**Product**
A tabletop manipulation station: two torque-sensing, seven-axis arms, each with a two-finger gripper and a camera, and an overview camera between them.

**Who needs it and why**
- Robotics laboratories that teach two-handed household tasks: dishes, tools, wiping.
- They buy through specialist dealers, who install and repair it on site.
- A premium product. Performance and repair come before price. 100 stations a year.

**What it must do**
- Carry 3 kg at each tool flange, gripper and camera included.
- Reach 750 mm from shoulder to tool flange.
- Pick from the table, gripper pointing down, up to 700 mm from the base axis.
- Let both grippers reach a shared area 400 mm wide, 200 to 400 mm in front of the base axes.
- Move a hand at 1 m/s at that 700 mm.
- Return to a taught point within 0.2 mm.
- Hold flat and round things up to 75 mm wide, with up to 150 N.
- Feel contact at every joint and be guided by hand.
- After a power failure at rest, keep hold of the object and sink no more than 50 mm at the fingertips.

**What it must fit**
- Bench frame: four M8 bolts per arm, 200 x 220 mm; the table top is 150 mm above the frame.
- Tool flange to ISO 9409-1-50-4-M6.
- Control cabinet per arm: 48 V, 8 A (12.5 A peak), cut by the emergency stop; 24 V that stays on.
- Overview camera with a 1/4-20 thread, its foot adjustable from 700 to 800 mm above the frame.
- No more than 55 kg, without cabinets.

**Environment**
Dry indoor rooms; the fingers touch wet dishes.

**Our means**
Machining, sheet-metal and assembly shops, with regular suppliers of castings, forgings, mouldings, extrusions, printed parts, gears, springs, rubber, circuit boards, heat treatment and finishes.

## Design

**Reach sets the spacing**

I start with the table. An upper arm of 316 mm and a forearm of 384 mm, with the elbow axis offset by 82.5 mm, give 326.6 + 392.8 = 719 mm from shoulder to wrist. The wrist adds an offset of 88 mm and 107 mm to the flange, so the flange reaches 719 + 139 = 858 mm. With the hand pointing down, the wrist stands 72 mm above the shoulder, and the fingertips reach √(719² − 72²) + 88 = 803 mm from the base axis.

The far corner of the shared area then fixes the spacing. With the bases 1,100 mm apart it lies 750 mm sideways, and the hand gets only 287 mm forward. At 940 mm it gets 443 mm. Closer would reach further still, but an elbow pointing inward takes 327 + 55 = 382 mm. At 940 mm two of them clear each other by about 175 mm; below 764 mm they would touch.

**What the shoulder must hold**

The worst case is the arm stretched out level. The 3 kg alone asks 3 × 9.81 × 0.858 = 25 N m of axis 2; with the arm's own weight I estimate 80 N m. At the wrist, the whole 3 kg at the fingertips, √(88² + 281²) = 294 mm from axis 6, is 8.7 N m.

For 0.2 mm at 858 mm the gearing matters most. A planetary gear with 3 arc-minutes of backlash would give away 0.75 mm. I take strain wave sets at 100:1, size 25 for axes 1 to 4 and size 17 for axes 5 to 7. An 18-bit scale at each output resolves 0.02 mm at full reach.

A motor shut in a casting manages about 16 kPa of air-gap shear. A rotor of 45 by 13 mm gives 16 kPa × π × 45² × 13 / 2 = 0.66 N m, or 46 N m at the joint with 70 percent efficiency. Its listed 1.25 N m would take better cooling, and 46 N m won't hold axis 2. A rotor of 50 by 20 mm gives 1.26 N m and 88 N m. Only axis 2 gets it; its stator carrier, shaft and cable tube grow by 7 mm, while bearing plate, brake and drive board stay common. The small rotor, 30 by 8 mm, gives 12.7 N m against those 8.7 N m at the wrist; the wrist's own weight has still to be added.

**A joint that can be tested on the bench**

Each joint is a coaxial cartridge: drive board, brake, motor, gear, crossed roller bearing and torque sensor in line. I could build the drives straight into the castings, but then a dealer would set gears on site. A cartridge is run in and calibrated aside, slides into one link, and takes the next link over its other end. Two round keys carry the torque and four radial screws hold each seat. When a large brake slips at 150 N m, each key sees 150 / (2 × 0.049) = 1.5 kN on 2 × 10 mm of casting, or 77 MPa.

Gauges on a ring that carries the whole link would read weight and tilt as torque. So the sensor's web is screwed to the bearing's inner race, and only the torque passes through four spokes to a hub that reaches through the bearing. The sensors are 7075, turned and milled.

For power failure, a friction brake strong enough for the shoulder would lengthen the cartridge. A sprung bolt dropping between the three arms of a 2 mm steel star needs little room. The star turns at most 120° before it is caught, 1.2° at the joint. In a stop from speed it slips under a disc spring, so the bolt isn't struck by the full inertia.

**Castings and covers**

The links are A356, sand-cast round cores with 4 mm walls. Milling these hollow, curved bodies from solid would need them split, and permanent tools are hard to repay at 200 to 400 pieces a year. Both shoulder links are one casting and both elbow links another, so five patterns make the seven castings of an arm. Strength isn't the limit: the forearm's neck is about 35 by 67 mm outside, and 30 N m on some 6,000 mm³ is 5 MPa, where sand-cast A356 endures some 50 MPa. Open crowns let the core out and the fitter in. Moulded PC-ABS caps close them, drafted 1.5° at wells and bosses. Grip, side handle, keypad cap and camera bracket are printed in nylon, which makes their hooks and cross holes without tools.

**Fingers that pinch and wrap**

Jaws on slides would hold plates well, but wet slides are hard to keep clean, and flat jaws touch a round handle on two lines. I use a linkage on bronze bushes and stainless pins. Springs hold each outer bar against a stop, which keeps the pads parallel; when an object presses on the inner link, the finger curls round it. The pads open to 85 mm.

One gear motor turns a worm between two bronze wheel sectors. Its lead angle is atan(1/15) = 3.8°, against a friction angle of 6.8° at 0.12, so the grip stays without power. At an assumed 27 percent efficiency, both cranks together get about 20 N m at the motor's peak. With 10 N m each on a lever of 57 to 43 mm, that is 175 to 230 N at the pads.

**Wires inside, cables outside**

Power, bus and enabling wires run from board to board in a 4.2 mm bundle through a 10 mm tube in each hollow shaft, gripped at both ends so that they twist between. The 4.5 mm gripper cable and 4 mm camera cable beside it would nearly fill that bore and leave no room to twist. They hang outside, in loops between straps. The 48 V feeds bridges and brakes; the 24 V keeps the joints' controllers and sensors awake through a stop.

**The mast**

A 14 mm tube slides in a 19 mm tube, clamped by a knob. A plug keeps it captive, and an O-ring drags so that the camera doesn't drop when the knob is loosened.

**Assembly and service**

The first cartridge is plugged in through the open foot of the base. The base is bolted down, and the arm grows outward: link, screws, cartridge, harness. Caps, grip and cameras follow. Some brakes can be released through a hole in the casting, the others under a cap.

**Check against the brief**

- Payload 3 kg: to be tested. Axis 2 isn't shown to hold it: 88 against 80 N m is a narrow gap between two estimates, so the arm's weights and the motor's heat must be worked out first. Axis 3 would see about 51 N m in its worst pose if the gripper came on top of the 3 kg, against 46 N m for long, which is too little. With the gripper within the 3 kg, as the brief has it, the load is still to be calculated; if that also passes 46 N m, axis 3 needs the motor of axis 2. The size 25 gear bears such loads for spells, not as a lifelong mean, so its life under the real mean load has to be settled before release.
- Flange reach: met, 858 mm. Table reach: met, 803 mm. Shared area: the reach suffices, 443 mm at its far corner; on that side of the area the left arm must turn its elbow forward to pass the mast, which is to be tested.
- Speed: met; 150°/s at 700 mm is 1.8 m/s.
- Repeatability: to be tested.
- Object width: met, 85 mm. Grip: 175 N at its weakest by calculation; the efficiency is to be tested.
- Contact sensing and hand guiding: every joint has its sensor; the feel is to be tested.
- Power failure: the worm keeps the grip; the sinking is missed by calculation. At 1.2° each, axes 2, 4 and 6 let the fingertips sink 21.2 + 14.4 + 6.2 = 42 mm, but a loaded star may slip further as it is caught, and that could use up the 8 mm left. Friction aside, axis 2 slips on by 1.2° × 80 / (150 − 80) = 1.4°, another 24 mm, which makes 66 mm. Six arms on each star instead of three would halve that to 33 mm. But at 150°/s the 25° left free between arm and bolt pass in 25 / (150 × 100) = 1.7 ms, and 0.6 N of spring takes √(2 × 0.002 × 0.005 / 0.6) = 6 ms to push the 5 g bolt in by 2 mm, so when power fails in motion the drives must first slow the arm by shorting their windings; whether the bolt then drops in has to be tested.
- Wet dishes: missed as it stands, and still to be tested. Pins are stainless and links anodised, but the fingertip screws are blackened steel and the finger springs only galvanised. Both would rust and must be stainless; the springs' torque has to be worked out again for the softer wire.
- Bench, flange and camera threads: met. Supply current: to be tested.
- Camera height: met, 640 to 824 mm as cabled.
- Mass: my budget is 42.5 kg, but adding up the pieces gives nearer 48 kg. Both are under 55 kg; to be weighed.
- Cost: not costed. The cap moulds are the item I would question first.

Some weak spots stay open. The outer cables can snag; wherever they catch over the arms' full travel, the loops need further straps before release. The mast stands within the arms' sweep, so the controllers must keep clear of it; that barred zone has yet to be programmed. The gripper has no hand release, so after a power failure an object stays gripped until power returns. So would a caught finger, and that I can't accept: the worm needs holes round its hub, so that a pin can turn it back through a slot in the body, on the side away from the camera. The force this takes at full grip has to be tested.

The model that follows has none of these changes yet. The worm's holes, the new stars, the drives' braking, the loads on axes 2 and 3, the gears' life and the outer cables' loops hold up its release; the stainless parts and the mast's barred zone must be there by the first delivery.

design.py (build123d, millimetres) builds the pieces and their assembly, and ends with product, the parts list, where each made piece names the folder of its shop programs. Its other words: bodies: what moves as one, the first standing still; joins: how the copies of a body hold; joints: a tree, each at 0 in the pose drawn; stops: copies that meet at the end of a range; loops: pins that close a linkage; couples: gears, screws, belts and cables; springs: their two ends; order: each copy with the way it comes from, and how far; show: about six seconds of the product at work; stands: false if it is held, hung or bolted down; mounted: what a wall, door or bench holds; yearly: how many are made in a year; spec: the ratings, loads, sizes and flows of such a product; drives: what moves each axis; tools: tool points with their payload; harnesses: wires and cables with their ends, holds and runs, cut to length; tolerances: datums, sizes and fits that matter, by piece. Part 1 of 4:

FILE: design.py
"""Dual-arm tabletop station: two torque-sensing seven-axis arms with linkage grippers and wrist cameras, and a camera mast."""
from collections import defaultdict, namedtuple
from functools import cache
from math import atan, cos, degrees, pi, radians, sin, tan
from types import SimpleNamespace

from build123d import *

# ---- Station
ARM_X = {"left": -470, "right": 470}
POSE = {"left": (-45, 15, 48, -116, 62, 103, -10), "right": (-3, 37, -36, -74, -28, 130, 31)}
GRIP_ANGLE = {"left": 42, "right": 40}  # cranks, from open
GRIPPER_TURN, CAMERA_TURN = {"left": 90, "right": 0}, {"left": 0, "right": 180}  # on the tool flange, and on the gripper
PLATE_W, PLATE_L, PLATE_T, PLATE_Y = 240, 260, 12, 40
BENCH_BOLTS = (200, 220)

# ---- Arm
SHOULDER_HEIGHT, UPPER_ARM, ELBOW_OFFSET, FOREARM, WRIST_OFFSET, FLANGE = 333, 316, 82.5, 384, 88, 107
RANGES = ((-166, 166), (-105, 105), (-166, 166), (-176, -7), (-165, 165), (25, 265), (-175, 175))
SHOULDER_TUBE, WRIST_SEAM, FLANGE_SEAM = 193, 22, 52  # from the crossing of the axes to the seams
BASE_HEIGHT, ELBOW_TUBE = SHOULDER_HEIGHT - SHOULDER_TUBE, UPPER_ARM - SHOULDER_TUBE
FOREARM_TUBE = FOREARM - ELBOW_TUBE
GAP, LEAD, SLIP, PRESS, BOND = 0.5, 0.5, 0.04, 0.02, 0.06  # half a seam, lead-in chamfer, fits on the diameter
LOOSE, SQUEEZE = 0.3, 0.8  # play at sintered, laser-cut and drawn faces; oversize of rubber grommets
WALL, COVER_WALL, MOULD_DRAFT, GATE_W, GATE_H, LIP = 4, 2.5, 1.5, 6, 1.3, 3
COLLAR, BOSS_D, BOSS_DEPTH, CAP_SEAT, CAP_WELL, CAP_SPIGOT = 4, 10, 12, 2, 6, (5.7, 1)
AROUND = 16
ELBOW_LEAN = 48

# Sections of the flowing bodies: y, z of the inner edge; y, z of the outer edge; half width; fullness; lean about y; shift in x.
SHOULDER_ROWS = (
    (-4, -55, -4, 55, 55, 2), (0, -55, 14, 55, 55, 2), (3, -55, 40, 55, 55, 2), (6, -55, 72, 55, 55, 2),
    (8, -55, 104, 55, 55, 2), (10, -56, 126, 38, 55, 2.1), (11, -58, 131, 2, 54, 2.2), (11, -61, 118, -31, 52, 2.1),
    (7, -66, 97, -56, 50, 2), (-12, -74, 79, -80, 50, 2), (-40, -84, 64, -104, 53, 2), (-55, -106, 55, -128, 55, 2),
    (-55, -140, 55, -150, 55, 2), (-55, -172, 55, -172, 55, 2), (-55, -197, 55, -197, 55, 2))
ELBOW_ROWS = (
    *((*row, ELBOW_LEAN) for row in (
        (-4, -55, -4, 55, 55, 2), (0, -55, 14, 55, 55, 2), (3, -55, 36, 55, 55, 2), (5, -55, 62, 55, 55, 2),
        (7, -55, 91, 54, 55, 2), (9, -56, 110, 39, 55, 2.2), (10, -58, 112, 4, 54, 2.4), (10, -60, 108, -32, 52, 2.3),
        (6, -64, 90, -58, 49, 2.1))),
    (-12, -69, 75, -76, 49, 2, 46, -4), (-40, -78, 63, -92, 52, 2, 38, -17), (-55, -96, 56, -101, 55, 2, 22, -44),
    (-55, -104, 55, -104, 55, 2, 7, -70), (-55, -112, 55, -112, 55, 2, 0, -ELBOW_OFFSET), (-55, -127, 55, -127, 55, 2, 0, -ELBOW_OFFSET))
FOREARM_ROWS = (
    (18, -45, 18, 45, 45, 2), (30, -45, 34, 45, 45, 2), (41, -45, 52, 45, 45, 2), (50, -45, 72, 45, 45, 2), (58, -45, 93, 44, 45, 2),
    (64, -45, 115, 39, 44, 2.1), (69, -47, 128, 14, 44, 2.3), (73, -51, 126, -20, 42, 2.5), (75, -62, 115, -54, 37, 2.8),
    (74, -86, 107, -86, 33, 3), (68, -114, 102, -118, 33, 3), (54, -138, 94, -148, 38, 2.6), (24, -151, 80, -173, 48, 2.2),
    (-18, -158, 66, -193, 53, 2), (-51, -169, 56, -210, 55, 2), (-55, -202, 55, -228, 55, 2), (-55, -240, 55, -246, 55, 2),
    (-55, -265, 55, -265, 55, 2))
BASE_ROWS = (
    (-70, -4, 162, -4, 72, (2.8, 4.5)), (-68, 20, 160, 20, 70, (2.8, 4.5)), (-65, 45, 158, 45, 67, (3, 4.5)),
    (-62, 70, 156, 70, 64, (3.1, 4.5)), (-60, 88, 142, 88, 62, (3, 3.5)), (-58.5, 99, 100, 99, 59, (2.6, 2.6)),
    (-57, 108, 63, 108, 57, 2), (-56, 119, 56, 119, 56, 2), (-55.5, 131, 55.5, 131, 55.5, 2), (-55, 144, 55, 144, 55, 2))
GRIP_ROWS = ((-44, -2, 44, -2, 44, 2), (-44, 12, 44, 12, 44, 2), (-42, 26, 42, 26, 42, 2.1), (-38, 39, 38, 39, 38, 2.3), (-33, 52, 33, 52, 33, 2.6))
HANDLE_ROWS = ((-14, 20, 14, 20, 39, 4), (-14, 38, 14, 38, 37, 4), (-14, 52, 14, 52, 29, 4), (-13, 66, 14, 66, 21, 4),
               (-12, 79, 14, 79, 15, 3.5), (-10, 89, 13, 89, 12, 3), (-5, 93, 9, 93, 7, 2.4))

# Caps: where the parting plane crosses the barrel's axis, its tilt and lean, and the two screws in that plane.
Cap = namedtuple("Cap", "rows y tilt lean screw_x screw_y")
Dome = namedtuple("Dome", "outside inside screws")
SHOULDER_CAP = Cap(SHOULDER_ROWS, 103, 25, 0, 41, 0)
ELBOW_CAP = Cap(ELBOW_ROWS, 82, 22, ELBOW_LEAN, 39, 22)
FOREARM_CAP = Cap(FOREARM_ROWS, 100, 17, 0, 34, 20)

FOOT_WASHER = (16, 8.4, 1.6)  # ISO 7089 M8
FOOT_W, FOOT_T, FOOT_R, FOOT_BOLT_X, FOOT_BOLT_Y, FOOT_PIN_Y = 190, 12, 13, 82, (-30, 110), 40
FOOT_SLOT = 1  # the second foot dowel's room along the line of the two
BASE_BACK, PANEL_W, PANEL_H, PANEL_T, PANEL_Z, PANEL_RIM = 152, 88, 60, 2, 36, 8
SOCKETS = {"power": (-21, 0), "network": (6, 0), "enable": (27, 13), "stop": (27, -13)}  # with room for field-wired plugs of 20 mm
SOCKET_PIECES = {"power": "Power socket", "network": "Network socket", "enable": "Signal socket", "stop": "Stop socket"}
CODING, CODING_KEY = {"A": (45,), "B": (135,), "D": (45, 135)}, 1.6  # where the keys of the M12 sockets stand, IEC 61076-2-101
POWER_THREAD, SIGNAL_THREAD, HAND_THREAD, HAND_PITCH, SOCKET_TAIL = 20, 12, 8, 1, 8
RING_D, RING_BORE, RING_H = 115, 107, 8
LIGHT_X, LIGHT_Z, LIGHT_TILT, LIGHT_L, LIGHT_W, LIGHT_T, STRIP_T = 64, 62, 7, 70, 6, 5, 1.5
WRIST_D, WRIST_TOP, WRIST_CAP_H, WRIST_CAP_SCREW, GRIP_SEAM = 90, 32, 24, 37, 24
BRIDGE_Y, BRIDGE_Z, BRIDGE_R, WAIST = (-32, 17), (-20, 26), 14, 2
GRIP_H, GRIP_SPIGOT, GRIP_LAP, GRIP_DECK, KEY_WINDOW = 50, 82, 10, 2.5, 46
KEYCAP_W, KEYCAP_R, KEYCAP_H, KEYPAD_W, KEYPAD_T = 62, 23, 5, 52, 2
CLIP_W, CLIP_T, CLIP_BARB, CLIP_L = 14, 1.2, 0.8, 10
TOOL_RIM, TOOL_PILOT, TOOL_PCD, TOOL_PIN, TOOL_STEP, FLANGE_FLOOR = 63, 31.5, 50, 6, 6, 10  # ISO 9409-1-50-4-M6
HANDLE_Z, HANDLE_TURN, HANDLE_SCREW_ANGLE, HANDLE_SEAT = 83, 45, 40, 4
BUTTON_AT, BUTTON_TURN, BUTTON_L, BUTTON_W, BUTTON_DEPTH, BUTTON_LEAD = (63, 23), 28, 32, 19, 7, 6
MODE_AT, MODE_BUTTON = (62, 0, -13), (20, 15, 3)
GRIP_HOLE_D, GRIP_HOLE_Z, GRIP_HOLE_TURN = 4, 33, 34
PLUG_SCREW, PLUG_SPOT, PLUGS = (5, 5), 6, {SHOULDER_ROWS: (8, 14), FOREARM_ROWS: (12, 7)}  # point round the link; its section, and how far beyond it
EARTH_THREAD, EARTH_AT = 5, (1, 14, 10)

# ---- Drives: z along the axis, 0 at the seam, the output toward +z
LARGE = SimpleNamespace(
    name="Large", core="Large", frame="Large", longer=0, shell=110, rim=100, throat=96, seat=21, screw_z=14.5, radial=(4, 12), rim_bore=84,
    screws=(45, 135, 195, 345), keys=(240, 300), key=(6, 10),  # the screws stand clear of the necks of both links
    roller=(40, 95, 15), race=68, bolts=[22.5 + 45 * k for k in range(8)], ring_pcd=83, ring_screw=(4, 40), race_pcd=56, race_screw=(4, 16),
    hub_pcd=28, hub_screw=(5, 30), dowel_pcd=31, dowel=(4, 16), hub_d=38, hub_top=16, spoke=8, spoke_end=30,
    body=90, spigot=70, cup=63.5, cup_boss=(54, 7), spline=(-29, -21), wave=9,
    ball=(20, 32, 7), ball_name="6804", preload=100, wall=(-36, -32), stator=76, stack=(-56, -43), stator_bore=46, winding=5.5, back=-67,
    bolt_r=24.5, disc=(34, 0.7, 0.9), disc_free=1.4, disc_force=340,  # disc spring: outside, thickness, fitted height; the star slips at 1.5 N m
    torque=87, peak=110, speed=150, gear="size 25", gear_grams=(130, 110, 100), motor="76 x 13, 48 V, 1.25 N m", motor_grams=(290, 100),
    roller_grams=(265, 355), scale_grams=22, windows=(12, 54, (0, 75, 110, 320)))  # they lighten the bearing plate: size, circle, angles
SMALL = SimpleNamespace(
    name="Small", core="Small", frame="Small", longer=0, shell=88, rim=78, throat=74, seat=17, screw_z=11.5, radial=(3, 10), rim_bore=64,
    screws=(55, 125, 235, 305), keys=(270, 340), key=(6, 8),
    roller=(30, 70, 12), race=48, bolts=range(0, 360, 60), ring_pcd=57, ring_screw=(3, 30), race_pcd=40, race_screw=(3, 10),
    hub_pcd=22, hub_screw=(3, 25), dowel_pcd=23, dowel=(3, 12), hub_d=28, hub_top=12, spoke=5, spoke_end=22,
    body=64, spigot=48, cup=43, cup_boss=(36, 5.5), spline=(-23, -17), wave=7,
    ball=(17, 26, 5), ball_name="6803", preload=40, wall=(-29, -26), stator=50, stack=(-43, -35), stator_bore=31, winding=4.5, back=-53,
    bolt_r=22, disc=(30, 0.5, 0.65), disc_free=1, disc_force=110,  # the star slips at 0.4 N m
    torque=12, peak=30, speed=180, gear="size 17", gear_grams=(50, 35, 35), motor="50 x 8, 48 V, 0.27 N m", motor_grams=(85, 25),
    roller_grams=(100, 165), scale_grams=13, windows=(8, 38, range(-80, 121, 40)))
ROLL = SimpleNamespace(**{**vars(SMALL), "name": "Roll",
                          **{k: vars(LARGE)[k] for k in ("shell", "rim", "throat", "seat", "screw_z", "radial", "rim_bore", "screws", "keys", "key")}})
SHOULDER_LONGER = 7  # axis 2 holds the outstretched arm: its motor has a longer stack and a larger rotor, and all behind it stands further back
SHOULDER = SimpleNamespace(**vars(LARGE) | dict(
    frame="Shoulder", longer=SHOULDER_LONGER, stack=(LARGE.stack[0] - SHOULDER_LONGER, LARGE.stack[1]), back=LARGE.back - SHOULDER_LONGER,
    stator_bore=51, motor="76 x 20, 48 V, 1.25 N m", motor_grams=(350, 200)))
DRIVES = (LARGE, SHOULDER, LARGE, LARGE, ROLL, SMALL, SMALL)
RATIO, PILOT, SPIGOT_H, KEY_SINK = 100, 3, 2, 1
HUB_BOLTS, RACE_BOLTS = [22.5 + 45 * k for k in range(8)], [90 * k + side * 15 for k in range(4) for side in (1, -1)]
HUB_DOWELS, DOWEL_PROUD, DOWEL_LEAD = range(0, 360, 90), 5, 0.3
DOWEL_SLOT, DOWEL_PLAY = 0.3, 0.15  # in the flexspline: radial room of the first dowel, and room round the others
RACE_STEP, RACE_LIP, RACE_THREAD, GREASE_GAP, SPOKE_SLOT, SPOKE_RELIEF = 2, 1.5, 11, 0.2, 3, 0.5
SCALE_T, SCALE_WALL, SCALE_SKIRT, READ_GAP, READER_W, READER_L, READER_T, READER_SCREWS = 1.4, 0.5, 3, 0.5, 4.6, 9, 2.5, 14
END_T, END_SPIGOT, POST_H, POST_D, POST_PCD, POST_ANGLES = 9, 2, 9, 7, 56, (35, 145, 270)
END_SCREW_ANGLES, LEAD_ANGLE, LEAD_SLOT = (0, 120, 240), 215, 8
SHAFT_BORE, DOG_W, DOG_H, WASHER_T = 14, 5, 2, 1
ENCODER_RING, ENCODER_GAP, ENCODER_CHIP_R = (26, 16, 5), 2.5, 14.6  # at the chip the field is 45 to 50 mT, radial and tangential alike
ENCODER_HUB_D, ENCODER_FLANGE, ENCODER_STUB = 19, 1, (16, 3)
TUBE_D, TUBE_BORE, TUBE_SEAT, TUBE_GAP, SNOUT_D, SNOUT_H, SEAL_D, SEAL_H, BUNDLE = 13, 10, 14, 3, 16, 12, 19, 3, 4.2
STAR_T, STAR_GAP, STAR_ARM, STAR_COLLAR, DISC_PRESS = 2, 0.5, 24, 2, 0.2
BOLT_D, BOLT_STROKE, ARMATURE, RELEASE_SCREW, RELEASE_THREAD, UNLOCK_D, UNLOCK_TURN = 4.5, 2.5, (7, 11), (2, 16), 4, 6, 150
MAGNET_D, MAGNET_L, MAGNET_SEAT, MAGNET_EAR, EAR_T = 14, 22, 3, (10, 65), 1.5
BRAKE_SHIM = (7, 4, 0.3)  # keeps the plunger off the pole, so that remanence holds it with 0.02 N at most
SPRING_D, SPRING_WIRE, SPRING_COILS, SPRING_FREE, SPRING_FITTED = 3.4, 0.25, 10, 13, 6.5  # 0.5 N with the bolt thrown, 0.8 N with it held back
BOARD_D, BOARD_T, BOARD_HOLE, BOARD_NOTCH, LEAD_NOTCH_R = 66, 1.6, 10, 15, 30
PEG_D, PEGS = 1.7, ((20.3, -7.5), (20.3, 7.5), (-5.2, 14.5), (-5.2, 19.5), (5, -19.2), (-5, -19.2))  # of the three power headers
SENSOR_BOARD_D, SENSOR_BOARD_W, SENSOR_SCREW_R, SPACER, FOIL_T, FOIL_TAIL = 57, 45, 25, (4, 2.2, 6), 0.2, 27

# ---- Gripper: z from its foot toward the tips, the fingers open along x
GRIPPER_D, GRIPPER_BASE, GRIPPER_SPIGOT, GRIPPER_STEP, COUPLING_T = 75, 33, 71, 2.5, 11
HEAD_OUTLINE, HEAD_T, HEAD_R, HEAD_ROOT, HEAD_BORDER = ((37.5, 28), (37.5, 42), (42.5, 57), (21, 85)), 29, 10, 4, 2.5
BASE_R, BASE_ARC = 3, 100  # the base's rounded edge stops short of the head
PALM_TOP = HEAD_OUTLINE[-1][1]
CRANK_PIVOT, KNEE, HEEL, KNUCKLE, LINK_PIVOT = Vector(30.5, 55), Vector(62, 51), Vector(68, 98), Vector(50, 104.5), Vector(12.5, 61.5)
CRANK_TRAVEL, CURL, OPENING = 46.1, 32, 85  # the pads meet at full travel, and wrap a 43 mm bar at full curl
LINK_W, CRANK_T, BAR_T, CARRIER_T, FORK_T, LEG_T, SIDE_PLAY, PIN_D, AXLE_D, HUB_R = 12, 8, 20, 13, 26, 4.8, 0.1, 4, 5, 7.5
AXLE_BUSH, LINK_BUSH, TIP_BUSH = (7, AXLE_D + SLIP, 8), (7, AXLE_D + SLIP, 5), (6, PIN_D + SLIP, 12)  # outside, bore, length
PIVOT_HEAD, PIVOT_SHOULDER, PIVOT_THREAD, PIVOT_RING = (8, 1.5), 10, (4, 5), (15, 0.3)  # the inner links' shoulder screws, and the spot face round each
STOP_PIN, SPRING_PIN, STOP_D = Vector(-7.5, 8), Vector(0, 15), 3  # from the knee, along the crank and the bar
COIL_D, COIL_WIRE, COIL_H, BUSH_D, BUSH_L = 8.2, 0.8, 3, 6, 14
SPRING_LEGS = ((3.9, -1), (6.9, 10.9)), ((1.55, 3.7), (17, -2.9))  # from the coil to the tips, in the outer bar's frame
TIP_W, TIP_Z, TIP_T, PAD_T, TIP_SCREWS, CARRIER_TOP = 22, (111.5, 149), 5, 1.5, (119, 134), 141
TIP_MARKS, TIP_MARK, PALM_PAD, PALM_VEE = (127.5, 131.5), (1, 0.5), (30, 4.5, 20), (16, 2)
LEG_HOLES, LEG_HOLE_D, LEG_STEP, INDEX_PIN, INDEX_AT, INDEX_PROUD = (18, 27), 2.5, 1, (3, 10), (31, -5), 4
MODULE, TEETH, WORM_D, WORM_L, BACKLASH, SECTOR, LAP_R, KEY_AT = 1, 46, 15, 18, 0.1, (-59, 12), 15, (10, -23)
WHEEL_R, THROAT_R, ROOT_R, WHEEL_GAPS = 24.5, 6, 0.5, [(k + 0.5) * 360 / TEETH for k in range(-8, 2)]
LAP_POSITION = 0.01  # zone of the two pin holes in the half lap of crank and wheel
WHEEL_TURN = {"A": 0, "B": -180 / TEETH}  # a single thread meets the second wheel half a pitch further on
GEARHEAD, GEARHEAD_Z, MOTOR_D, MOTOR_L, MOTOR_SHAFT, MOTOR_FLAT = (54, 42, 8), 22, 40, 11, (5, 16), 0.5
MOTOR_PILOT, MOTOR_SCREWS, MOTOR_PLATE_T = (16, 2), (8, 7), 4
WORM_HUB, WORM_SCREW_Z, WORM_BEARING, THRUST_BEARING, END_PLAY = 12, 41, (5, 11, 5), (8, 16, 5), 0.2
PALM_BLOCK, PALM_FOOT, BAY_D, BAY_H = (22, 20), 69.5, 53, 15
GRIPPER_BOARD_D, GRIPPER_BOARD_Z, BOARD_EAR, EAR_W, GRIPPER_PEGS = 50, 1.8, (30, 220), 7, ((-10.5, -3.8), (-5.5, -3.8))
CONTACT_BLOCK, CONTACT_X, CONTACT_PITCH, CONTACT_SCREWS, CONTACT_FOOT, WELL_D = (6, 15, 8), -6, 3.5, 20, 2, 36
CRANK_ROOM, POCKET_R = ((24, 32), (29, 45), (50, 43), (50, 78), (27, 70), (24, 78)), 3.2
BODY_SCREWS, FOOT_SCREWS = ((31, 38), (6, 80)), (13, 28)
CABLE_ANGLE, BOOT_D, GRIPPER_CABLE, CAMERA_CABLE = 165, 8, 4.5, 4
PIPE_D, PIPE_L, PIPE_Z = 3, 16, 6
CAMERA_W, CAMERA_T, CAMERA_FRONT, CAMERA_AT, CAMERA_TILT, CAMERA_SCREWS, BRACKET_T, LIMITER_D = 42, 23, 7, (-55, 47), 25, 20, 5, 7
P_CLIP_W, P_CLIP_T, P_CLIP_BORE, P_CLIP_REACH = 7, 0.8, 4.2, 6.5
HAND_CLIPS, PLATE_CLIP = {"left": (205, -75), "right": (135, 80)}, (106, 100)  # on the coupling: angle and heading; on the mounting plate
WIRE_CLIP_W, WIRE_CLIP_Z, WIRE_CLIP_BORE, WIRE_CLIP_SINK = 8, 4, 3.8, 0.2
LINK_ROWS = {1: SHOULDER_ROWS, 2: SHOULDER_ROWS, 3: ELBOW_ROWS, 4: ELBOW_ROWS, 5: FOREARM_ROWS}
WIRE_CLIPS = {1: (9, 180), 2: (8, 0), 3: (9, 180), 4: (9, 0), 5: (9, 180)}  # inside each link: section and heading
STRAP_W, STRAP_T, STRAP_SINK, SADDLE, SADDLE_PITCH, SADDLE_Z = 8, 1.5, 0.15, (10, 16, 8), 6, 5
STRAPS = {"Neck strap": (5, 9), "Shank strap": (5, 12), "Tube strap": (5, 15), "Elbow strap": (3, 10), "Barrel strap": (3, 8)}  # link and section
SADDLES = {  # where the outer cables are held: strap, point round it, heading
    "left": (("Neck strap", 3, -20), ("Tube strap", 1, -35), ("Elbow strap", 15, -70)),
    "right": (("Neck strap", 5, 15), ("Shank strap", 8, 0), ("Barrel strap", 12, 0))}

# ---- Mast
MAST_AT = (-108, -110)
MAST_LOWER, MAST_UPPER = (19, 2, 6, 570), (14, 2, 420, 762)  # diameter, wall, from, to
MAST_FOOT = (80, 8, 34, 50, 60)  # flange, its thickness, hub, its height, bolt circle
MAST_COLLAR, KNOB_Z, KNOB_THREAD = (27.5, 510, 578), (518, 562), 4
MAST_PLUG, DRAG_RING, DRAG_GROOVE = (14.8, 12), (11, 2), (11.5, 2.6)
TRIPOD, STUD_RELIEF = 6.35, 4.6
STUD_H, BALL_HEAD_D, BALL_HEAD_H, MAST_CAMERA, MAST_CAMERA_TILT = 20, 24, 30, (80, 20, 18), 30
PITCH = {2: 0.4, 2.5: 0.45, 3: 0.5, 4: 0.7, 5: 0.8, 6: 1, TRIPOD: 1.27, 8: 1.25, 12: 1, 20: 1.5}
CAP_HEAD = {2: (3.8, 1.5), 2.5: (4.5, 2), 3: (5.5, 2.5), 4: (7, 3), 5: (8.5, 4), 6: (10, 5), 8: (13, 6)}  # ISO 4762: head, key
CLEAR = {2: 2.4, 2.5: 2.9, 3: 3.4, 4: 4.5, 5: 5.5, 6: 6.6, 8: 9}
SUNK = 0.4  # screw heads lie this far under the face


# ---- Features
# Holes: z of each place points out of the work; kind is drill, ream, tap, seat (sized, with a flat floor) or keyway (open along one side, and milled);
# fine is a pitch other than the coarse one.
Holes = namedtuple("Holes", "places d depth kind sink counter fine", defaults=("drill", 0, None, None))
UP, DOWN = (Align.CENTER, Align.CENTER, Align.MIN), (Align.CENTER, Align.CENTER, Align.MAX)
FLIP = Rot(180, 0, 0)


def polar(r, angle):
    return r * cos(radians(angle)), r * sin(radians(angle))


def circle_of(pcd, z, angles, down=False):
    """Places on a bolt circle."""
    return [Pos(*polar(pcd / 2, a), z) * Rot(180 * down, 0, 0) for a in angles]


def radial(d, z, angles=(45, 135, 225, 315)):
    """Places round a barrel, looking outward."""
    return [Rot(0, 0, a) * Pos(d / 2, 0, z) * Rot(0, 90, 0) for a in angles]


def countersunk(places, m, depth, proud=0):
    """Holes for ISO 10642 heads; the cone runs on by proud, through a cast or curved skin."""
    return Holes([p * Pos(0, 0, proud) for p in places], CLEAR[m], depth + proud, sink=2.24 * m + 2 * (SUNK + proud))


def counterbored(places, m, depth, seat):
    return Holes(places, CLEAR[m], depth, counter=(CAP_HEAD[m][0] + 0.5 + 0.5 * (m > 3), seat))


def half_section(points):
    """The sketch of a round piece, from (diameter, z) points."""
    with BuildSketch(Plane.XZ) as sketch:
        with BuildLine():
            Polyline([(d / 2, z) for d, z in points], close=True)
        make_face()
    return sketch.sketch


def steps(start, *lands, inside=False, lead=LEAD):
    """The (diameter, z) line of a stepped shaft or bore from (diameter, up to z) lands, with a lead-in on each open edge."""
    line, way = [], -1 if inside else 1
    for k, (d, end) in enumerate(lands):
        rises = [way * (d - lands[i][0]) / 2 if 0 <= i < len(lands) else 2 * lead for i in (k - 1, k + 1)]
        low, high = (min(lead, max(rise, 0) * 0.6) for rise in rises)
        line += [(d - 2 * way * low, start), (d, start + low)] if low else [(d, start)]
        line += [(d, end - high), (d - 2 * way * high, end)] if high else [(d, end)]
        start = end
    return line


def turned(outside, inside=None):
    """The half section between an outside and an inside line."""
    return half_section(outside + (inside or [(0, outside[0][1]), (0, outside[-1][1])])[::-1])


def drill(*patterns):
    """Cuts hole patterns in the piece being built. Under a thread the tap drill runs on by three pitches."""
    for h in patterns:
        line = [(h.d, 0)]
        if h.sink:
            line = [(h.sink + 2, h.sink / 2), (h.sink + 2, 1), (h.d, (h.d - h.sink) / 2)]
        if h.counter:
            line = [(h.counter[0], 0), (h.counter[0], -h.counter[1]), (h.d, -h.counter[1])]
        line.append((h.d, -h.depth))
        if h.kind == "tap":
            pitch = h.fine or PITCH[h.d]
            line += [(h.d - pitch, -h.depth), (h.d - pitch, -h.depth - 3 * pitch)]
        cutter = revolve(turned(line), Axis.Z, mode=Mode.PRIVATE)
        with Locations(*h.places):
            add(cutter, mode=Mode.SUBTRACT, clean=False)


def ring_of_points(ay, az, by, bz, half, fullness, lean=0, x=0):
    """A section of a flowing body: a superellipse between its inner and its outer edge."""
    points = []
    for k in range(AROUND):
        c, s = polar(1, 360 * k / AROUND)
        n = fullness[c < 0] if isinstance(fullness, tuple) else fullness
        r = (abs(c) ** n + abs(s) ** n) ** (-1 / n)
        t = (1 - r * c) / 2
        points.append(Vector(x + half * r * s, ay + (by - ay) * t, az + (bz - az) * t).rotate(Axis.Y, lean))
    return points


@cache
def skin(rows, wall=0):
    """A solid lofted through faired sections; with wall, the room inside it."""
    given = [ring_of_points(*row) for row in rows]
    if rows[0][1] < rows[-1][1]:
        given.reverse()
    net = [given[0]]
    for k in range(1, len(given)):
        net.append([(a + b) / 2 for a, b in zip(given[k - 1], given[k])])
        net.append([(a + b * 6 + c) / 8 for a, b, c in zip(*given[k - 1:k + 2])] if k < len(given) - 1 else given[k])
    sections, quarter = [], AROUND // 4
    for i, row in enumerate(net):
        before, after = net[max(i - 1, 0)], net[min(i + 1, len(net) - 1)]
        ahead = [b - a for a, b in zip(before, after)]
        if i in (0, len(net) - 1):
            square = (row[quarter] - row[0]).cross(row[2 * quarter] - row[0])
            ahead = [square * square.dot(ahead[0])] * AROUND
        p = [q - ahead[k].cross(row[(k + 1) % AROUND] - row[k - 1]).normalized() * wall for k, q in enumerate(row)] * 2
        ways = [((p[k + 1] - p[k - 1]) * 8 - p[k + 2] + p[k - 2]) / 12 for k in range(AROUND + 2)]
        sections.append(Wire([Edge.make_spline(p[k:k + quarter + 1], [ways[k], ways[k + quarter]], parameters=list(range(quarter + 1)), scale=False)
                              for k in range(1, AROUND, quarter)]))
    return Solid.make_loft(sections)


def on_skin(rows, row, k):
    """The place on a flowing body at point k of one of its sections: z points out, x along the body."""
    before, here, after = (ring_of_points(*r) for r in rows[row - 1:row + 2])
    along = (after[k] - before[k]).normalized()
    normal = along.cross(here[(k + 1) % AROUND] - here[k - 1])
    return Plane((before[k] + here[k] * 6 + after[k]) / 8, along, normal * normal.dot(here[k] - here[k - AROUND // 2])).location


# ---- Links. A port is where a link takes a drive: origin on the seam, z out of the link.
Port = namedtuple("Port", "at size")
HALF_TURN = Rot(0, 0, 180)
TUBE_END, BARREL_END = FLIP * HALF_TURN, Rot(90, 0, 0) * HALF_TURN  # each drive's inlet plug faces the arriving harness
BASE_PORT = Port(Pos(0, 0, BASE_HEIGHT), LARGE)
SHOULDER_PORTS = Port(Pos(0, 0, -SHOULDER_TUBE) * TUBE_END, LARGE), Port(BARREL_END, LARGE)
ELBOW_PORTS = Port(Pos(-ELBOW_OFFSET, 0, -ELBOW_TUBE) * TUBE_END, LARGE), Port(Rot(0, ELBOW_LEAN, 0) * BARREL_END, LARGE)
FOREARM_PORTS = Port(Pos(0, 0, -FOREARM_TUBE) * TUBE_END, ROLL), Port(Pos(0, WRIST_SEAM, 0) * BARREL_END, SMALL)
ROLL_AXIS = Pos(WRIST_OFFSET, 0, 0) * Rot(90, 0, 0)
WRIST_PORTS = Port(Pos(0, 0, -WRIST_SEAM) * TUBE_END * Rot(0, 0, 6.5), SMALL), Port(ROLL_AXIS * Pos(0, 0, FLANGE_SEAM), SMALL)
FLANGE_PORT = Port(Pos(0, 0, FLANGE_SEAM) * FLIP, SMALL)
GRIP_AT = ROLL_AXIS * FLIP * Pos(0, 0, GRIP_SEAM)
PANEL_AT = Pos(0, BASE_BACK, PANEL_Z) * Rot(-90, 0, 0) * Rot(0, 0, 180)
LIGHTS_AT = [Rot(0, 0, a) * Pos(LIGHT_X, 0, LIGHT_Z) * Rot(0, 90 - LIGHT_TILT, 0) * Pos(0, 0, -LIGHT_T) for a in (0, 180)]
BUTTONS_AT = [Pos(BUTTON_AT[0], side * BUTTON_AT[1], 0) * Rot(0, 0, -side * BUTTON_TURN) * Rot(-side * 90, 0, 0) for side in (1, -1)]
MODE_SEAT = Pos(MODE_AT) * FLIP


def port_screws(port):
    return [port.at * p for p in radial(port.size.shell, -port.size.screw_z, port.size.screws)]


def keys(s, z):
    """Two round keys carry the torque from a drive to its link, and let it go in one way only."""
    return circle_of(s.rim - 2 * KEY_SINK, z, s.keys)


def keyways(port):
    s = port.size
    return Holes([port.at * p for p in keys(s, -GAP)], s.key[0] + PRESS, s.seat - GAP, "keyway", sink=s.key[0] + 2 * LEAD)


def unlock_hole(port):
    """A forked wedge pushed in here lifts the brake bolt by its release screw. Those of axes 2, 4, 6 and 7 lie under the caps."""
    s = port.size
    screw = port.at * Pos(-s.bolt_r, 0, s.back - END_T + MAGNET_SEAT - MAGNET_L - BOLT_STROKE / 2)
    return Holes([screw * p for p in radial(s.shell, 0, [UNLOCK_TURN])], UNLOCK_D, s.shell / 2 - MAGNET_D)


def plug_holes(rows):
    """The core's sand is blown out of the link's neck through a hole in each side, which a set screw then closes."""
    row, beyond = PLUGS[rows]
    return Holes([on_skin(rows, row, k) * Pos(beyond, 0, 1) for k in (PLUG_SPOT, AROUND - PLUG_SPOT)], PLUG_SCREW[0], 2 * WALL, "tap")


def port_holes(port):
    return countersunk(port_screws(port), port.size.radial[0], 7, proud=1)


def port_collar(port):
    """Narrows the room being built to the port's throat, which leaves a collar in the casting."""
    s = port.size
    collar = half_section([(s.throat, 8), (s.throat, -s.seat - COLLAR), (s.shell - 4, -s.seat - 2 * COLLAR), (s.shell - 4, 8)])
    with Locations(port.at):
        add(revolve(collar, Axis.Z, mode=Mode.PRIVATE), mode=Mode.SUBTRACT, clean=False)


def bore_port(port):
    """Faces and bores the port of the link being built, and cuts its keyways and radial holes."""
    s = port.size
    bore = turned([(s.rim, -s.seat), (s.rim, -GAP - LEAD), (s.rim + 2 * LEAD, -GAP), (s.shell + 6, -GAP), (s.shell + 6, 5)])
    with Locations(port.at):
        add(revolve(bore, Axis.Z, mode=Mode.PRIVATE), mode=Mode.SUBTRACT, clean=False)
    drill(port_holes(port), keyways(port))


def cap_at(cap):
    return Rot(0, cap.lean, 0) * Pos(0, cap.y, 0) * Rot(cap.tilt - 90, 0, 0)


def cap_screws(cap):
    return [cap_at(cap) * Pos(side * cap.screw_x, cap.screw_y, 0) for side in (1, -1)]


def cap_taps(places):
    return Holes(places, 3, 7, "tap", counter=(CAP_SPIGOT[0] + 0.3, CAP_SPIGOT[1]))


@cache
def boss():
    with BuildPart() as post:
        with Locations((0, 0, 6)):
            Cylinder(BOSS_D / 2, BOSS_DEPTH + 6, align=DOWN)
        fillet(post.edges().sort_by(Axis.Z)[0], 3)
    return post.part


def link_room(cap, ports, wall=WALL):
    """The inside of a flowing link as it is cast."""
    with BuildPart() as room:
        add(skin(cap.rows, wall), clean=False)
        for port in ports:
            port_collar(port)
        with Locations(*cap_screws(cap)):
            add(boss(), mode=Mode.SUBTRACT, clean=False)
    return room.part


def flowing_link(cap, ports, *holes):
    with BuildPart() as link:
        add(skin(cap.rows), clean=False)
        add(link_room(cap, ports), mode=Mode.SUBTRACT, clean=False)
        with Locations(cap_at(cap)):
            Cylinder(75, 70, align=UP, mode=Mode.SUBTRACT)
        for port in ports:
            bore_port(port)
        drill(cap_taps(cap_screws(cap)), *holes)
    return link.part


def crown(cap, wall):
    """What lies more than wall inside the link's skin and above the cap's parting plane."""
    with BuildPart() as top:
        add(skin(cap.rows, wall).moved(cap_at(cap).inverse()), clean=False)
        Cylinder(75, 70, align=UP, mode=Mode.INTERSECT)
    return top.part


def flowing_dome(cap):
    return Dome(crown(cap, 0), crown(cap, COVER_WALL), [Vector(side * cap.screw_x, cap.screw_y) for side in (1, -1)])


def cap_gate(dome):
    return Vector(0, round(dome.outside.bounding_box().min.Y - 0.2, 1))


def cap_outside(dome):
    """The dome with a land for the gate, and a drafted well for each screw's head."""
    with BuildPart() as outside:
        add(dome.outside, clean=False)
        with Locations(cap_gate(dome)):  # the land stands 0.2 proud of the rim
            Box(GATE_W, COVER_WALL - 0.5, GATE_H, align=(Align.CENTER, Align.MIN, Align.MIN))
        with BuildSketch(Plane.XY.offset(CAP_SEAT)):
            with Locations(*dome.screws):
                Circle(CAP_WELL / 2)
        extrude(amount=45, taper=-MOULD_DRAFT, mode=Mode.SUBTRACT, clean=False)
    return outside.part


def cap_room(dome):
    """The room in a cap, less a drafted boss for each screw that runs out into the wall."""
    with BuildPart() as room:
        add(dome.inside, clean=False)
        with BuildSketch(Plane.XY.offset(-1)):
            for screw in dome.screws:
                SlotCenterPoint(screw + screw.normalized() * BOSS_D, screw, BOSS_D)
        extrude(amount=45, taper=-MOULD_DRAFT, mode=Mode.SUBTRACT, clean=False)
    return room.part


def moulded_cap(dome):
    """A cap on z = 0. A spigot under each boss locates it in the link."""
    with BuildPart() as cap:
        add(cap_outside(dome), clean=False)
        add(cap_room(dome), mode=Mode.SUBTRACT, clean=False)
        with Locations(*dome.screws):
            Cylinder(CAP_SPIGOT[0] / 2, CAP_SPIGOT[1], align=DOWN)
            Cylinder(CLEAR[3] / 2, 2 * CAP_SEAT + 1, mode=Mode.SUBTRACT)
    return cap.part


def make_shoulder_link():
    return flowing_link(SHOULDER_CAP, SHOULDER_PORTS, unlock_hole(SHOULDER_PORTS[0]), plug_holes(SHOULDER_ROWS))


def make_elbow_link():
    return flowing_link(ELBOW_CAP, ELBOW_PORTS)


def make_forearm():
    return flowing_link(FOREARM_CAP, FOREARM_PORTS, unlock_hole(FOREARM_PORTS[0]), plug_holes(FOREARM_ROWS))


def make_shoulder_cap():
    return moulded_cap(flowing_dome(SHOULDER_CAP))


def make_elbow_cap():
    return moulded_cap(flowing_dome(ELBOW_CAP))


def make_forearm_cap():
    return moulded_cap(flowing_dome(FOREARM_CAP))


# ---- Base
FOOT_BOLTS = [(side * FOOT_BOLT_X, y) for side in (1, -1) for y in FOOT_BOLT_Y]
FOOT_PINS = [(side * FOOT_BOLT_X, FOOT_PIN_Y) for side in (1, -1)]
PANEL_SCREWS = [Pos(x * (PANEL_W - PANEL_RIM) / 2, y * (PANEL_H - PANEL_RIM) / 2, 0) for x in (1, -1) for y in (1, -1)]


def plate_holes():
    bench = [Pos(x * BENCH_BOLTS[0] / 2, PLATE_Y + y * BENCH_BOLTS[1] / 2, PLATE_T) for x in (1, -1) for y in (1, -1)]
    return [Holes(bench, CLEAR[8], PLATE_T), Holes([Pos(*p, PLATE_T) for p in FOOT_BOLTS], 8, PLATE_T + 3, "tap"),
            Holes([Pos(*p, PLATE_T) for p in FOOT_PINS], 6 - PRESS, PLATE_T, "ream"),
            Holes([Pos(side * PLATE_CLIP[0], PLATE_CLIP[1], PLATE_T) * Rot(0, 0, side * 90) for side in (1, -1)], 3, PLATE_T + 1, "tap")]


def plate_outline():
    with BuildSketch() as outline:
        with Locations((0, PLATE_Y)):
            RectangleRounded(PLATE_W, PLATE_L, 12)
    return outline.sketch


def make_mounting_plate():
    with BuildPart() as plate:
        extrude(plate_outline(), PLATE_T)
        drill(*plate_holes())
    return plate.part


def base_body():
    """The flared housing and its two bolting ledges, with stock under the foot."""
    with BuildPart() as body:
        add(skin(BASE_ROWS), clean=False)
        with BuildSketch(Plane.XY.offset(-6)):
            with Locations((0, FOOT_PIN_Y)):
                RectangleRounded(FOOT_W, FOOT_BOLT_Y[1] - FOOT_BOLT_Y[0] + 2 * FOOT_R, FOOT_R)
        extrude(amount=FOOT_T + 6, taper=2, clean=False)
    return body.part


def base_room():
    with BuildPart() as room:
        add(skin(BASE_ROWS, WALL), clean=False)
        port_collar(BASE_PORT)
        with Locations(PANEL_AT * Pos(0, 0, -6)):
            Box(200, 200, 30, align=UP, mode=Mode.SUBTRACT)
    return room.part


def foot_holes():
    return [Holes([Pos(*p, 0) * FLIP for p in FOOT_BOLTS], CLEAR[8], FOOT_T), Holes([Pos(*FOOT_PINS[0], 0) * FLIP], 6 + PRESS, FOOT_T, "ream")]


def foot_slot():
    """The first dowel places the base in a reamed hole; the second clocks it in a slot of the same width."""
    with BuildSketch() as slot:
        with Locations(FOOT_PINS[1]):
            SlotCenterToCenter(FOOT_SLOT, foot_holes()[1].d)
    return slot.sketch


def panel_taps():
    return Holes([PANEL_AT * p for p in PANEL_SCREWS], 3, 8, "tap")


def earth_hole():
    """Takes the screw of a functional earth strap."""
    row, spot, beyond = EARTH_AT
    return Holes([on_skin(BASE_ROWS, row, spot) * Pos(beyond, 0, 1)], EARTH_THREAD, 2 * WALL, "tap")


def make_base():
    with BuildPart() as base:
        add(base_body(), clean=False)
        split(bisect_by=Plane.XY)
        add(base_room(), mode=Mode.SUBTRACT, clean=False)
        bore_port(BASE_PORT)
        land = BASE_HEIGHT - GAP - RING_H
        revolve(half_section([(RING_BORE, land), (RING_D, land), (RING_D, BASE_HEIGHT), (RING_BORE, BASE_HEIGHT)]), Axis.Z, mode=Mode.SUBTRACT, clean=False)
        with Locations(PANEL_AT):
            Box(200, 200, 30, align=UP, mode=Mode.SUBTRACT)
        with BuildSketch(Plane(PANEL_AT)):
            RectangleRounded(PANEL_W - 2 * PANEL_RIM, PANEL_H - 2 * PANEL_RIM, 6)
        extrude(amount=-8, mode=Mode.SUBTRACT, clean=False)
        with BuildSketch(*[Plane(at) for at in LIGHTS_AT]):
            SlotOverall(LIGHT_L + 0.2, LIGHT_W + 0.2)
        extrude(amount=8, both=True, mode=Mode.SUBTRACT, clean=False)
        extrude(foot_slot(), FOOT_T, mode=Mode.SUBTRACT, clean=False)
        drill(*foot_holes(), panel_taps(), unlock_hole(BASE_PORT), earth_hole())
    return base.part


def base_ring_profile():
    return steps(0, (RING_D, RING_H), lead=1), steps(0, (RING_BORE - 0.08, RING_H), inside=True)


def make_base_ring():
    with BuildPart() as ring:
        revolve(turned(*base_ring_profile()), Axis.Z)
    return ring.part


def make_connector_panel():
    with BuildPart() as panel:
        with BuildSketch():
            RectangleRounded(PANEL_W, PANEL_H, PANEL_RIM / 2)
            with Locations(*PANEL_SCREWS):
                Circle(CLEAR[3] / 2, mode=Mode.SUBTRACT)
            for name, at in SOCKETS.items():
                with Locations(at):
                    Circle((POWER_THREAD if name == "power" else SIGNAL_THREAD) / 2 + 0.2, mode=Mode.SUBTRACT)
        extrude(amount=PANEL_T)
    return panel.part


def make_status_lens():
    with BuildPart() as lens:
        with BuildSketch():
            SlotOverall(LIGHT_L, LIGHT_W)
        extrude(amount=LIGHT_T)
    return lens.part


# ---- Wrist
WRIST_CAP_SCREWS = [Pos(0, side * WRIST_CAP_SCREW, WRIST_TOP) for side in (1, -1)]
GRIP_SCREWS = radial(SMALL.shell, GRIP_LAP / 2, (0, 110, 250))


def wrist_body(wall=0, stock=0):
    """The pitch barrel, the roll barrel and the bridge between them; with wall, the room inside."""
    top, low = GRIP_SEAM + GRIP_LAP + stock, FLANGE_SEAM - GAP + stock
    with BuildPart() as body:
        with BuildSketch(Plane.XY.shift_origin((WRIST_OFFSET, 0, 0))):
            with BuildLine():
                r = (SMALL.throat if wall else SMALL.shell) / 2
                waist = Spline((r, -36), (r - (0 if wall else WAIST), -18), (r, 14), tangents=((0, 1), (0, 1)))
                Polyline(waist @ 1, (r, top), (0, top), (0, -low), (r, -low), waist @ 0)
            make_face()
        revolve(axis=Axis((WRIST_OFFSET, 0, 0), (0, 1, 0)))
        with BuildSketch(Plane.YZ):
            with Locations((sum(BRIDGE_Y) / 2, sum(BRIDGE_Z) / 2 + 2 * wall)):
                RectangleRounded(BRIDGE_Y[1] - BRIDGE_Y[0] - 2 * wall, BRIDGE_Z[1] - BRIDGE_Z[0] - 6 * wall, BRIDGE_R - wall)
        extrude(amount=WRIST_OFFSET)
        if not wall:
            fillet([e for e in body.edges(Select.NEW) if e.center().X > WRIST_OFFSET / 3], 6)
        seam, face = GAP - WRIST_SEAM - stock, WRIST_TOP + stock
        collar = SMALL.seat + COLLAR - WRIST_SEAM
        room = [(SMALL.throat, seam), (SMALL.throat, collar), (WRIST_D - 2 * wall - 2, collar + COLLAR), (WRIST_D - 2 * wall - 2, face)]
        revolve(turned(room if wall else [(WRIST_D, seam), (WRIST_D + 1, 0), (WRIST_D - 1, face)]), Axis.Z)
    return body.part


def wrist_room(stock=1):
    with BuildPart() as room:
        add(wrist_body(WALL, stock))
        with Locations(*WRIST_CAP_SCREWS):
            add(boss(), mode=Mode.SUBTRACT)
            with Locations((0, 0, 6)):
                Box(BOSS_D - 2, BOSS_D + 2, BOSS_DEPTH + 3, align=DOWN, mode=Mode.SUBTRACT)
    return room.part


def grip_taps():
    return Holes([GRIP_AT * p * Pos(0, 0, (GRIP_SPIGOT - SMALL.shell) / 2) for p in GRIP_SCREWS], 3, 6, "tap")


def make_wrist_housing():
    with BuildPart() as wrist:
        add(wrist_body())
        add(wrist_room(), mode=Mode.SUBTRACT)
        for port in WRIST_PORTS:
            bore_port(port)
        lap = half_section([(GRIP_SPIGOT, 0), (GRIP_SPIGOT, GRIP_LAP), (SMALL.shell + 2, GRIP_LAP), (SMALL.shell + 2, 0)])
        with Locations(GRIP_AT):
            add(revolve(lap, Axis.Z, mode=Mode.PRIVATE), mode=Mode.SUBTRACT)
        drill(cap_taps(WRIST_CAP_SCREWS), grip_taps())
    return wrist.part


def wrist_dome():
    r, domes = (WRIST_D - 1) / 2, []
    for wall in (0, COVER_WALL):
        with BuildPart() as dome:
            with BuildSketch(Plane.XZ):
                with BuildLine():
                    arch = Spline((r - wall, 0), (r - 13 - 0.4 * wall, WRIST_CAP_H - 4.5 - 0.9 * wall), (0, WRIST_CAP_H - wall), tangents=((-0.08, 1), (-1, 0)))
                    Polyline(arch @ 1, (0, 0), arch @ 0)
                make_face()
            revolve(axis=Axis.Z)
        domes.append(dome.part)
    return Dome(*domes, [Vector(0, side * WRIST_CAP_SCREW) for side in (1, -1)])


def make_wrist_cap():
    return moulded_cap(wrist_dome())


def make_grip():
    """The hand grip over axis 7. Its square throat takes the keypad cap in four positions; a pin reaches the clips through two small holes."""
    with BuildPart() as room:
        add(skin(GRIP_ROWS, COVER_WALL + 1), clean=False)
        split(bisect_by=Plane.XY.offset(GRIP_H - GRIP_DECK), keep=Keep.BOTTOM)
        with BuildSketch(Plane.XY.offset(GRIP_H)):
            RectangleRounded(KEY_WINDOW + 4, KEY_WINDOW + 4, 16)
        extrude(amount=-CLIP_L, mode=Mode.SUBTRACT)
    with BuildPart() as grip:
        add(skin(GRIP_ROWS), clean=False)
        Cylinder(SMALL.shell, GRIP_H, align=UP, mode=Mode.INTERSECT)
        Cylinder(GRIP_SPIGOT / 2 + 0.2, GRIP_LAP + 0.5, align=UP, mode=Mode.SUBTRACT)
        add(room.part, mode=Mode.SUBTRACT, clean=False)
        with BuildSketch(Plane.XY.offset(GRIP_H)):
            RectangleRounded(KEY_WINDOW, KEY_WINDOW, 14)
        extrude(amount=-CLIP_L, mode=Mode.SUBTRACT)
        drill(countersunk(GRIP_SCREWS, 3, 4, proud=1), Holes(radial(SMALL.shell, GRIP_HOLE_Z, (GRIP_HOLE_TURN, -GRIP_HOLE_TURN)), GRIP_HOLE_D, 10))
    return grip.part

def make_keypad_cap():
    """Two clips hold it. Their 45 degree backs draw it down, and let go under a firm pull."""
    edge, barb = KEY_WINDOW / 2 - LOOSE, KEY_WINDOW / 2 + CLIP_BARB
    with BuildPart() as cap:
        with BuildSketch():
            RectangleRounded(KEYCAP_W, KEYCAP_W, KEYCAP_R)
        extrude(amount=KEYCAP_H)
        chamfer(cap.edges().group_by(Axis.Z)[-1], 3)
        with BuildSketch():
            RectangleRounded(2 * edge, 2 * edge, 14)
            RectangleRounded(2 * edge - 4, 2 * edge - 4, 12, mode=Mode.SUBTRACT)
            Rectangle(KEYCAP_W, CLIP_W + 3, mode=Mode.SUBTRACT)
        extrude(amount=-LIP)
        with BuildSketch(Plane.XZ):
            Polygon((edge, 0), (edge - CLIP_T, 0), (edge - CLIP_T, -CLIP_L - 3.4), (edge - 0.2, -CLIP_L - 3.4), (barb, -CLIP_L - CLIP_BARB - 0.4),
                    (barb, -CLIP_L - CLIP_BARB), (edge, LOOSE - CLIP_L), align=None)
            mirror(about=Plane.YZ)
        extrude(amount=CLIP_W / 2, both=True)
        with BuildSketch(Plane.XY.offset(KEYCAP_H)):
            RectangleRounded(KEYPAD_W + 2 * LOOSE, KEYPAD_W + 2 * LOOSE, KEYCAP_R - 6)
        extrude(amount=-KEYPAD_T, mode=Mode.SUBTRACT)
        Box(20, 12, 2 * KEYCAP_H, mode=Mode.SUBTRACT)
    return cap.part


def flange_profile():
    face, shoulder = FLANGE_SEAM + GAP, FLANGE - TOOL_STEP
    outside = [(SMALL.shell - 1, face), (SMALL.shell, face + LEAD), (SMALL.shell, shoulder - 3), (SMALL.shell - 6, shoulder),
               (TOOL_RIM, shoulder), (TOOL_RIM, FLANGE - LEAD), (TOOL_RIM - 1, FLANGE)]
    return outside, steps(face, (SMALL.rim, FLANGE_SEAM + SMALL.seat), (SMALL.throat, FLANGE - FLANGE_FLOOR), (TOOL_PCD - 10, shoulder),
                          (TOOL_PILOT, FLANGE), inside=True)


def tool_bolts(z):
    return circle_of(TOOL_PCD, z, (45, 135, 225, 315))


def flange_face_holes():
    return [Holes(tool_bolts(FLANGE), 6, FLANGE_FLOOR + 2, "tap"), Holes(circle_of(TOOL_PCD, FLANGE, [0]), TOOL_PIN - PRESS, FLANGE_FLOOR, "ream")]


def flange_side_holes():
    handle = radial(SMALL.shell, HANDLE_Z, (HANDLE_TURN - HANDLE_SCREW_ANGLE, HANDLE_TURN + HANDLE_SCREW_ANGLE))
    return [port_holes(FLANGE_PORT), Holes(handle, 3, 9, "tap"), Holes(radial(SMALL.shell, HANDLE_Z, [HANDLE_TURN]), TUBE_BORE, 9),
            Holes(radial(SMALL.shell, HANDLE_Z + 5, [HANDLE_TURN + 180]), HAND_THREAD, 10, "tap", fine=HAND_PITCH)]


def make_flange_body():
    with BuildPart() as body:
        revolve(turned(*flange_profile()), Axis.Z)
        drill(*flange_face_holes(), keyways(FLANGE_PORT), *flange_side_holes())
    return body.part


def make_side_handle():
    with BuildPart() as handle:
        add(skin(HANDLE_ROWS).moved(Plane.YZ.location), clean=False)
        Cylinder(SMALL.shell / 2, 40, rotation=(0, 0, 180), mode=Mode.SUBTRACT)
        with BuildSketch(*[Plane(at) for at in BUTTONS_AT]):
            RectangleRounded(BUTTON_L + 2 * LOOSE, BUTTON_W + 2 * LOOSE, 7)
        extrude(amount=BUTTON_DEPTH, both=True, mode=Mode.SUBTRACT, clean=False)
        with BuildSketch():  # room for the buttons' leads
            Polygon((35, -13), (52, -13), (72, -4), (72, 4), (52, 13), (35, 13), align=None)
        extrude(amount=7, both=True, mode=Mode.SUBTRACT, clean=False)
        with BuildSketch(Plane(MODE_SEAT)):
            RectangleRounded(MODE_BUTTON[0] + 2 * LOOSE, MODE_BUTTON[1] + 2 * LOOSE, 7)
        extrude(amount=MODE_BUTTON[2], both=True, mode=Mode.SUBTRACT, clean=False)
        screws = radial(SMALL.shell + 60, 0, (-HANDLE_SCREW_ANGLE, HANDLE_SCREW_ANGLE))
        drill(counterbored(screws, 3, 31, 30 - HANDLE_SEAT), Holes([at * Pos(BUTTON_LEAD, 0, 0) for at in BUTTONS_AT], 7, 18), Holes([MODE_SEAT], 7, 8))
    return handle.part


# ---- Drives
def housing_profile(s):
    rear = [(s.rim_bore - 6, s.spline[1])] if s.spline[1] > -s.seat else []
    return steps(-s.seat, (s.rim - PRESS, -GAP)), steps(-s.seat, *rear, (s.spigot, -s.roller[2] / 2), (s.roller[1] + PRESS, -GAP), inside=True)


def key_seats(s, at=Location()):
    return Holes([at * p * FLIP for p in keys(s, -s.seat)], s.key[0] - PRESS, s.key[1], "keyway")


def housing_holes(s):
    return [Holes(circle_of(s.ring_pcd, -s.roller[2] / 2, s.bolts), CLEAR[s.ring_screw[0]], -s.spline[1] - s.roller[2] / 2), key_seats(s),
            Holes(radial(s.rim, -s.screw_z, s.screws), s.radial[0], s.radial[1] - 3.5, "tap")]


def drive_housing(s):
    """Seats the output bearing and the rigid ring, and is itself seated in the link."""
    with BuildPart() as housing:
        revolve(turned(*housing_profile(s)), Axis.Z)
        drill(*housing_holes(s))
    return housing.part


def race_face(s):
    return s.roller[2] / 2 + RACE_STEP


def sensor_profile(s):
    """The narrow gap between the hub and the bearing's bore keeps the gear's grease in."""
    bore, _, width = s.roller
    start = -width / 2 - PILOT
    return (steps(start, (SNOUT_D - PRESS, -width / 2), (bore - 2 * GREASE_GAP, GAP), (s.rim - PRESS, s.seat), lead=0.3),
            steps(start, (TUBE_SEAT, s.hub_top), (s.rim_bore, s.seat), inside=True, lead=0.3))


def reader_at(s):
    return Pos(0, -s.race / 2 - 4.5, s.hub_top)


def reader_screws(z):
    return [Pos(side * READER_SCREWS / 2, 0, z) for side in (1, -1)]


def sensor_board_screws(z):
    return circle_of(2 * SENSOR_SCREW_R, z, (0, 180))


def sensor_face_holes(s):
    web = s.hub_top - race_face(s)
    return [Holes(circle_of(s.hub_pcd, s.hub_top, HUB_BOLTS), CLEAR[s.hub_screw[0]], s.hub_top + s.roller[2] / 2),
            Holes(circle_of(s.race_pcd, s.hub_top, RACE_BOLTS), CLEAR[s.race_screw[0]], web),
            Holes([*sensor_board_screws(s.hub_top), *[reader_at(s) * p for p in reader_screws(0)]], 2, web + RACE_STEP, "tap")]


def hub_dowels(s, z=0):
    """The hub screws (12.9; M5 at 9 N m, M3 at 2 N m) grip the flexspline up to the drive's peak. The dowels bear the rest when the brake star slips."""
    return circle_of(s.dowel_pcd, z - s.roller[2] / 2, HUB_DOWELS)


def dowel_seats(s):
    d, length = s.dowel
    return Holes([p * FLIP for p in hub_dowels(s)], d - PRESS, length - DOWEL_PROUD + 1, "seat", sink=d + 2 * DOWEL_LEAD)


def sensor_rim_holes(s):
    return Holes([FLIP * p for p in radial(s.rim, -s.screw_z, s.screws)], s.radial[0], (s.rim - s.rim_bore) / 2 + 1.5, "tap")


def sensor_slots(s):
    """The four slots that free the hub and its spokes, the relief that lifts the spokes off the race, and the read head's window."""
    with BuildSketch() as slots:
        Circle(s.hub_d / 2 + SPOKE_SLOT)
        for angle in (45, -45):
            Rectangle(2 * s.spoke_end, s.spoke + 2 * SPOKE_SLOT, rotation=angle)
        Circle(s.hub_d / 2, mode=Mode.SUBTRACT)
        for angle in (45, -45):
            Rectangle(s.rim, s.spoke, rotation=angle, mode=Mode.SUBTRACT)
        fillet(slots.vertices(), SPOKE_SLOT / 2 - 0.1)
    with BuildSketch() as relief:
        for angle in (45, -45):
            RectangleRounded(2 * s.spoke_end + 2, s.spoke + 2 * SPOKE_SLOT - 1, POCKET_R, rotation=angle)
        Circle(s.roller[0] / 2 - GREASE_GAP, mode=Mode.SUBTRACT)
    with BuildSketch() as window:
        with Locations((0, reader_at(s).position.Y)):
            SlotOverall(READER_L + 0.1, READER_W + 0.1)
    return slots.sketch, relief.sketch, window.sketch


def torque_sensor(s):
    """The web is screwed to the bearing's inner race and its rim carries the next link, so weight and tilt go straight into the bearing.
    The hub reaches through the bearing to the flexspline: its four spokes carry the torque alone."""
    bore, outer, _ = s.roller
    face, hub, skirt, lip = race_face(s), bore - 2 * GREASE_GAP, outer + 4 * SCALE_WALL, s.race + 2 * RACE_LIP
    slots, relief, window = sensor_slots(s)
    with BuildPart() as wheel:
        revolve(turned(*sensor_profile(s)), Axis.Z)
        recess = [(hub, 0), (hub, face), (s.race + PRESS, face), (s.race + PRESS, face - RACE_LIP), (lip, face - RACE_LIP), (lip, face), (skirt, face), (skirt, 0)]
        revolve(half_section(recess), Axis.Z, mode=Mode.SUBTRACT)
        for sketch, height in ((slots, s.seat), (window, s.seat), (relief, SPOKE_RELIEF)):
            extrude(Pos(0, 0, face) * sketch, height, mode=Mode.SUBTRACT)
        drill(*sensor_face_holes(s), key_seats(s, FLIP), dowel_seats(s), sensor_rim_holes(s))
    return wheel.part


def star_z(s):
    return s.back + END_SPIGOT + STAR_GAP


def ball_seats(s):
    """The lower faces of the rear and the front bearing of the motor shaft."""
    return star_z(s) - STAR_COLLAR - s.ball[2], s.wall[1] - 2 - s.ball[2]


def carrier_profile(s):
    front = ball_seats(s)[1]
    return (steps(s.back, (s.body, s.spline[0])),
            steps(s.back, (s.stator + BOND, s.stack[1]), (s.stator - 2, front), (s.ball[1] - PRESS / 2, front + s.ball[2]),
                  (s.ball[1] - 3, s.wall[1]), (s.spigot, s.spline[0]), inside=True))


def carrier_holes(s):
    return (Holes(circle_of(s.ring_pcd, s.spline[0], s.bolts), s.ring_screw[0], 2.5 * s.ring_screw[0], "tap"),
            Holes(circle_of(s.ring_pcd, s.back, END_SCREW_ANGLES, down=True), 3, 8, "tap"))


def lead_slot(s, bottom, top):
    """Cuts the way of the motor's leads in the piece being built."""
    with BuildSketch(Plane.XY.offset(bottom)) as slot:
        with PolarLocations(s.stator / 2 + 7, 1, LEAD_ANGLE):
            SlotOverall(22, LEAD_SLOT)
    extrude(slot.sketch, top - bottom, mode=Mode.SUBTRACT)


def stator_carrier(s):
    hub, room = s.ball[1] + 4, s.stator - 2
    with BuildPart() as carrier:
        revolve(turned(*carrier_profile(s)), Axis.Z)
        revolve(half_section([(hub, s.stack[1]), (room, s.stack[1]), (room, s.wall[0]), (hub, s.wall[0])]), Axis.Z, mode=Mode.SUBTRACT)
        lead_slot(s, s.back, s.stack[0])
        drill(*carrier_holes(s))
    return carrier.part


def bearing_plate_profile(s):
    top = s.back - END_T - POST_H
    return (steps(top, (s.body, s.back), (s.stator + PRESS, s.back + END_SPIGOT)),
            steps(top, (s.ball[1] - 3, ball_seats(s)[0] - WASHER_T), (s.ball[1] + PRESS, s.back + END_SPIGOT), inside=True))


def bearing_plate_holes(s):
    rear = s.back - END_T
    bolt, (window, pcd, angles) = circle_of(2 * s.bolt_r, rear, [180], down=True), s.windows
    return [Holes(circle_of(s.ring_pcd, rear, END_SCREW_ANGLES, down=True), CLEAR[3], END_T), Holes(circle_of(pcd, rear, angles, down=True), window, END_T + END_SPIGOT),
            Holes(circle_of(POST_PCD, rear - POST_H, POST_ANGLES, down=True), 2.5, 6, "tap"),
            Holes(bolt, BOLT_D, END_T + END_SPIGOT, "ream", counter=(MAGNET_D, MAGNET_SEAT)),
            Holes([Pos(*polar(*MAGNET_EAR)) * p for p in bolt], 2.5, 5.5, "tap")]


def bearing_plate(s):
    """Closes the motor, guides the floating bearing and the brake bolt, and carries the drive board on three posts."""
    with BuildPart() as plate:
        revolve(turned(*bearing_plate_profile(s)), Axis.Z)
        with BuildSketch(Plane.XY.offset(s.back - END_T)):
            Circle(s.body)
            with Locations(*circle_of(POST_PCD, 0, POST_ANGLES)):
                Circle(POST_D / 2 - 0.25, mode=Mode.SUBTRACT)
        extrude(amount=-POST_H, mode=Mode.SUBTRACT)
        lead_slot(s, s.back - END_T, s.back + END_SPIGOT)
        drill(*bearing_plate_holes(s))
    return plate.part


def clutch_z(s):
    return star_z(s) + STAR_T + s.disc[2]
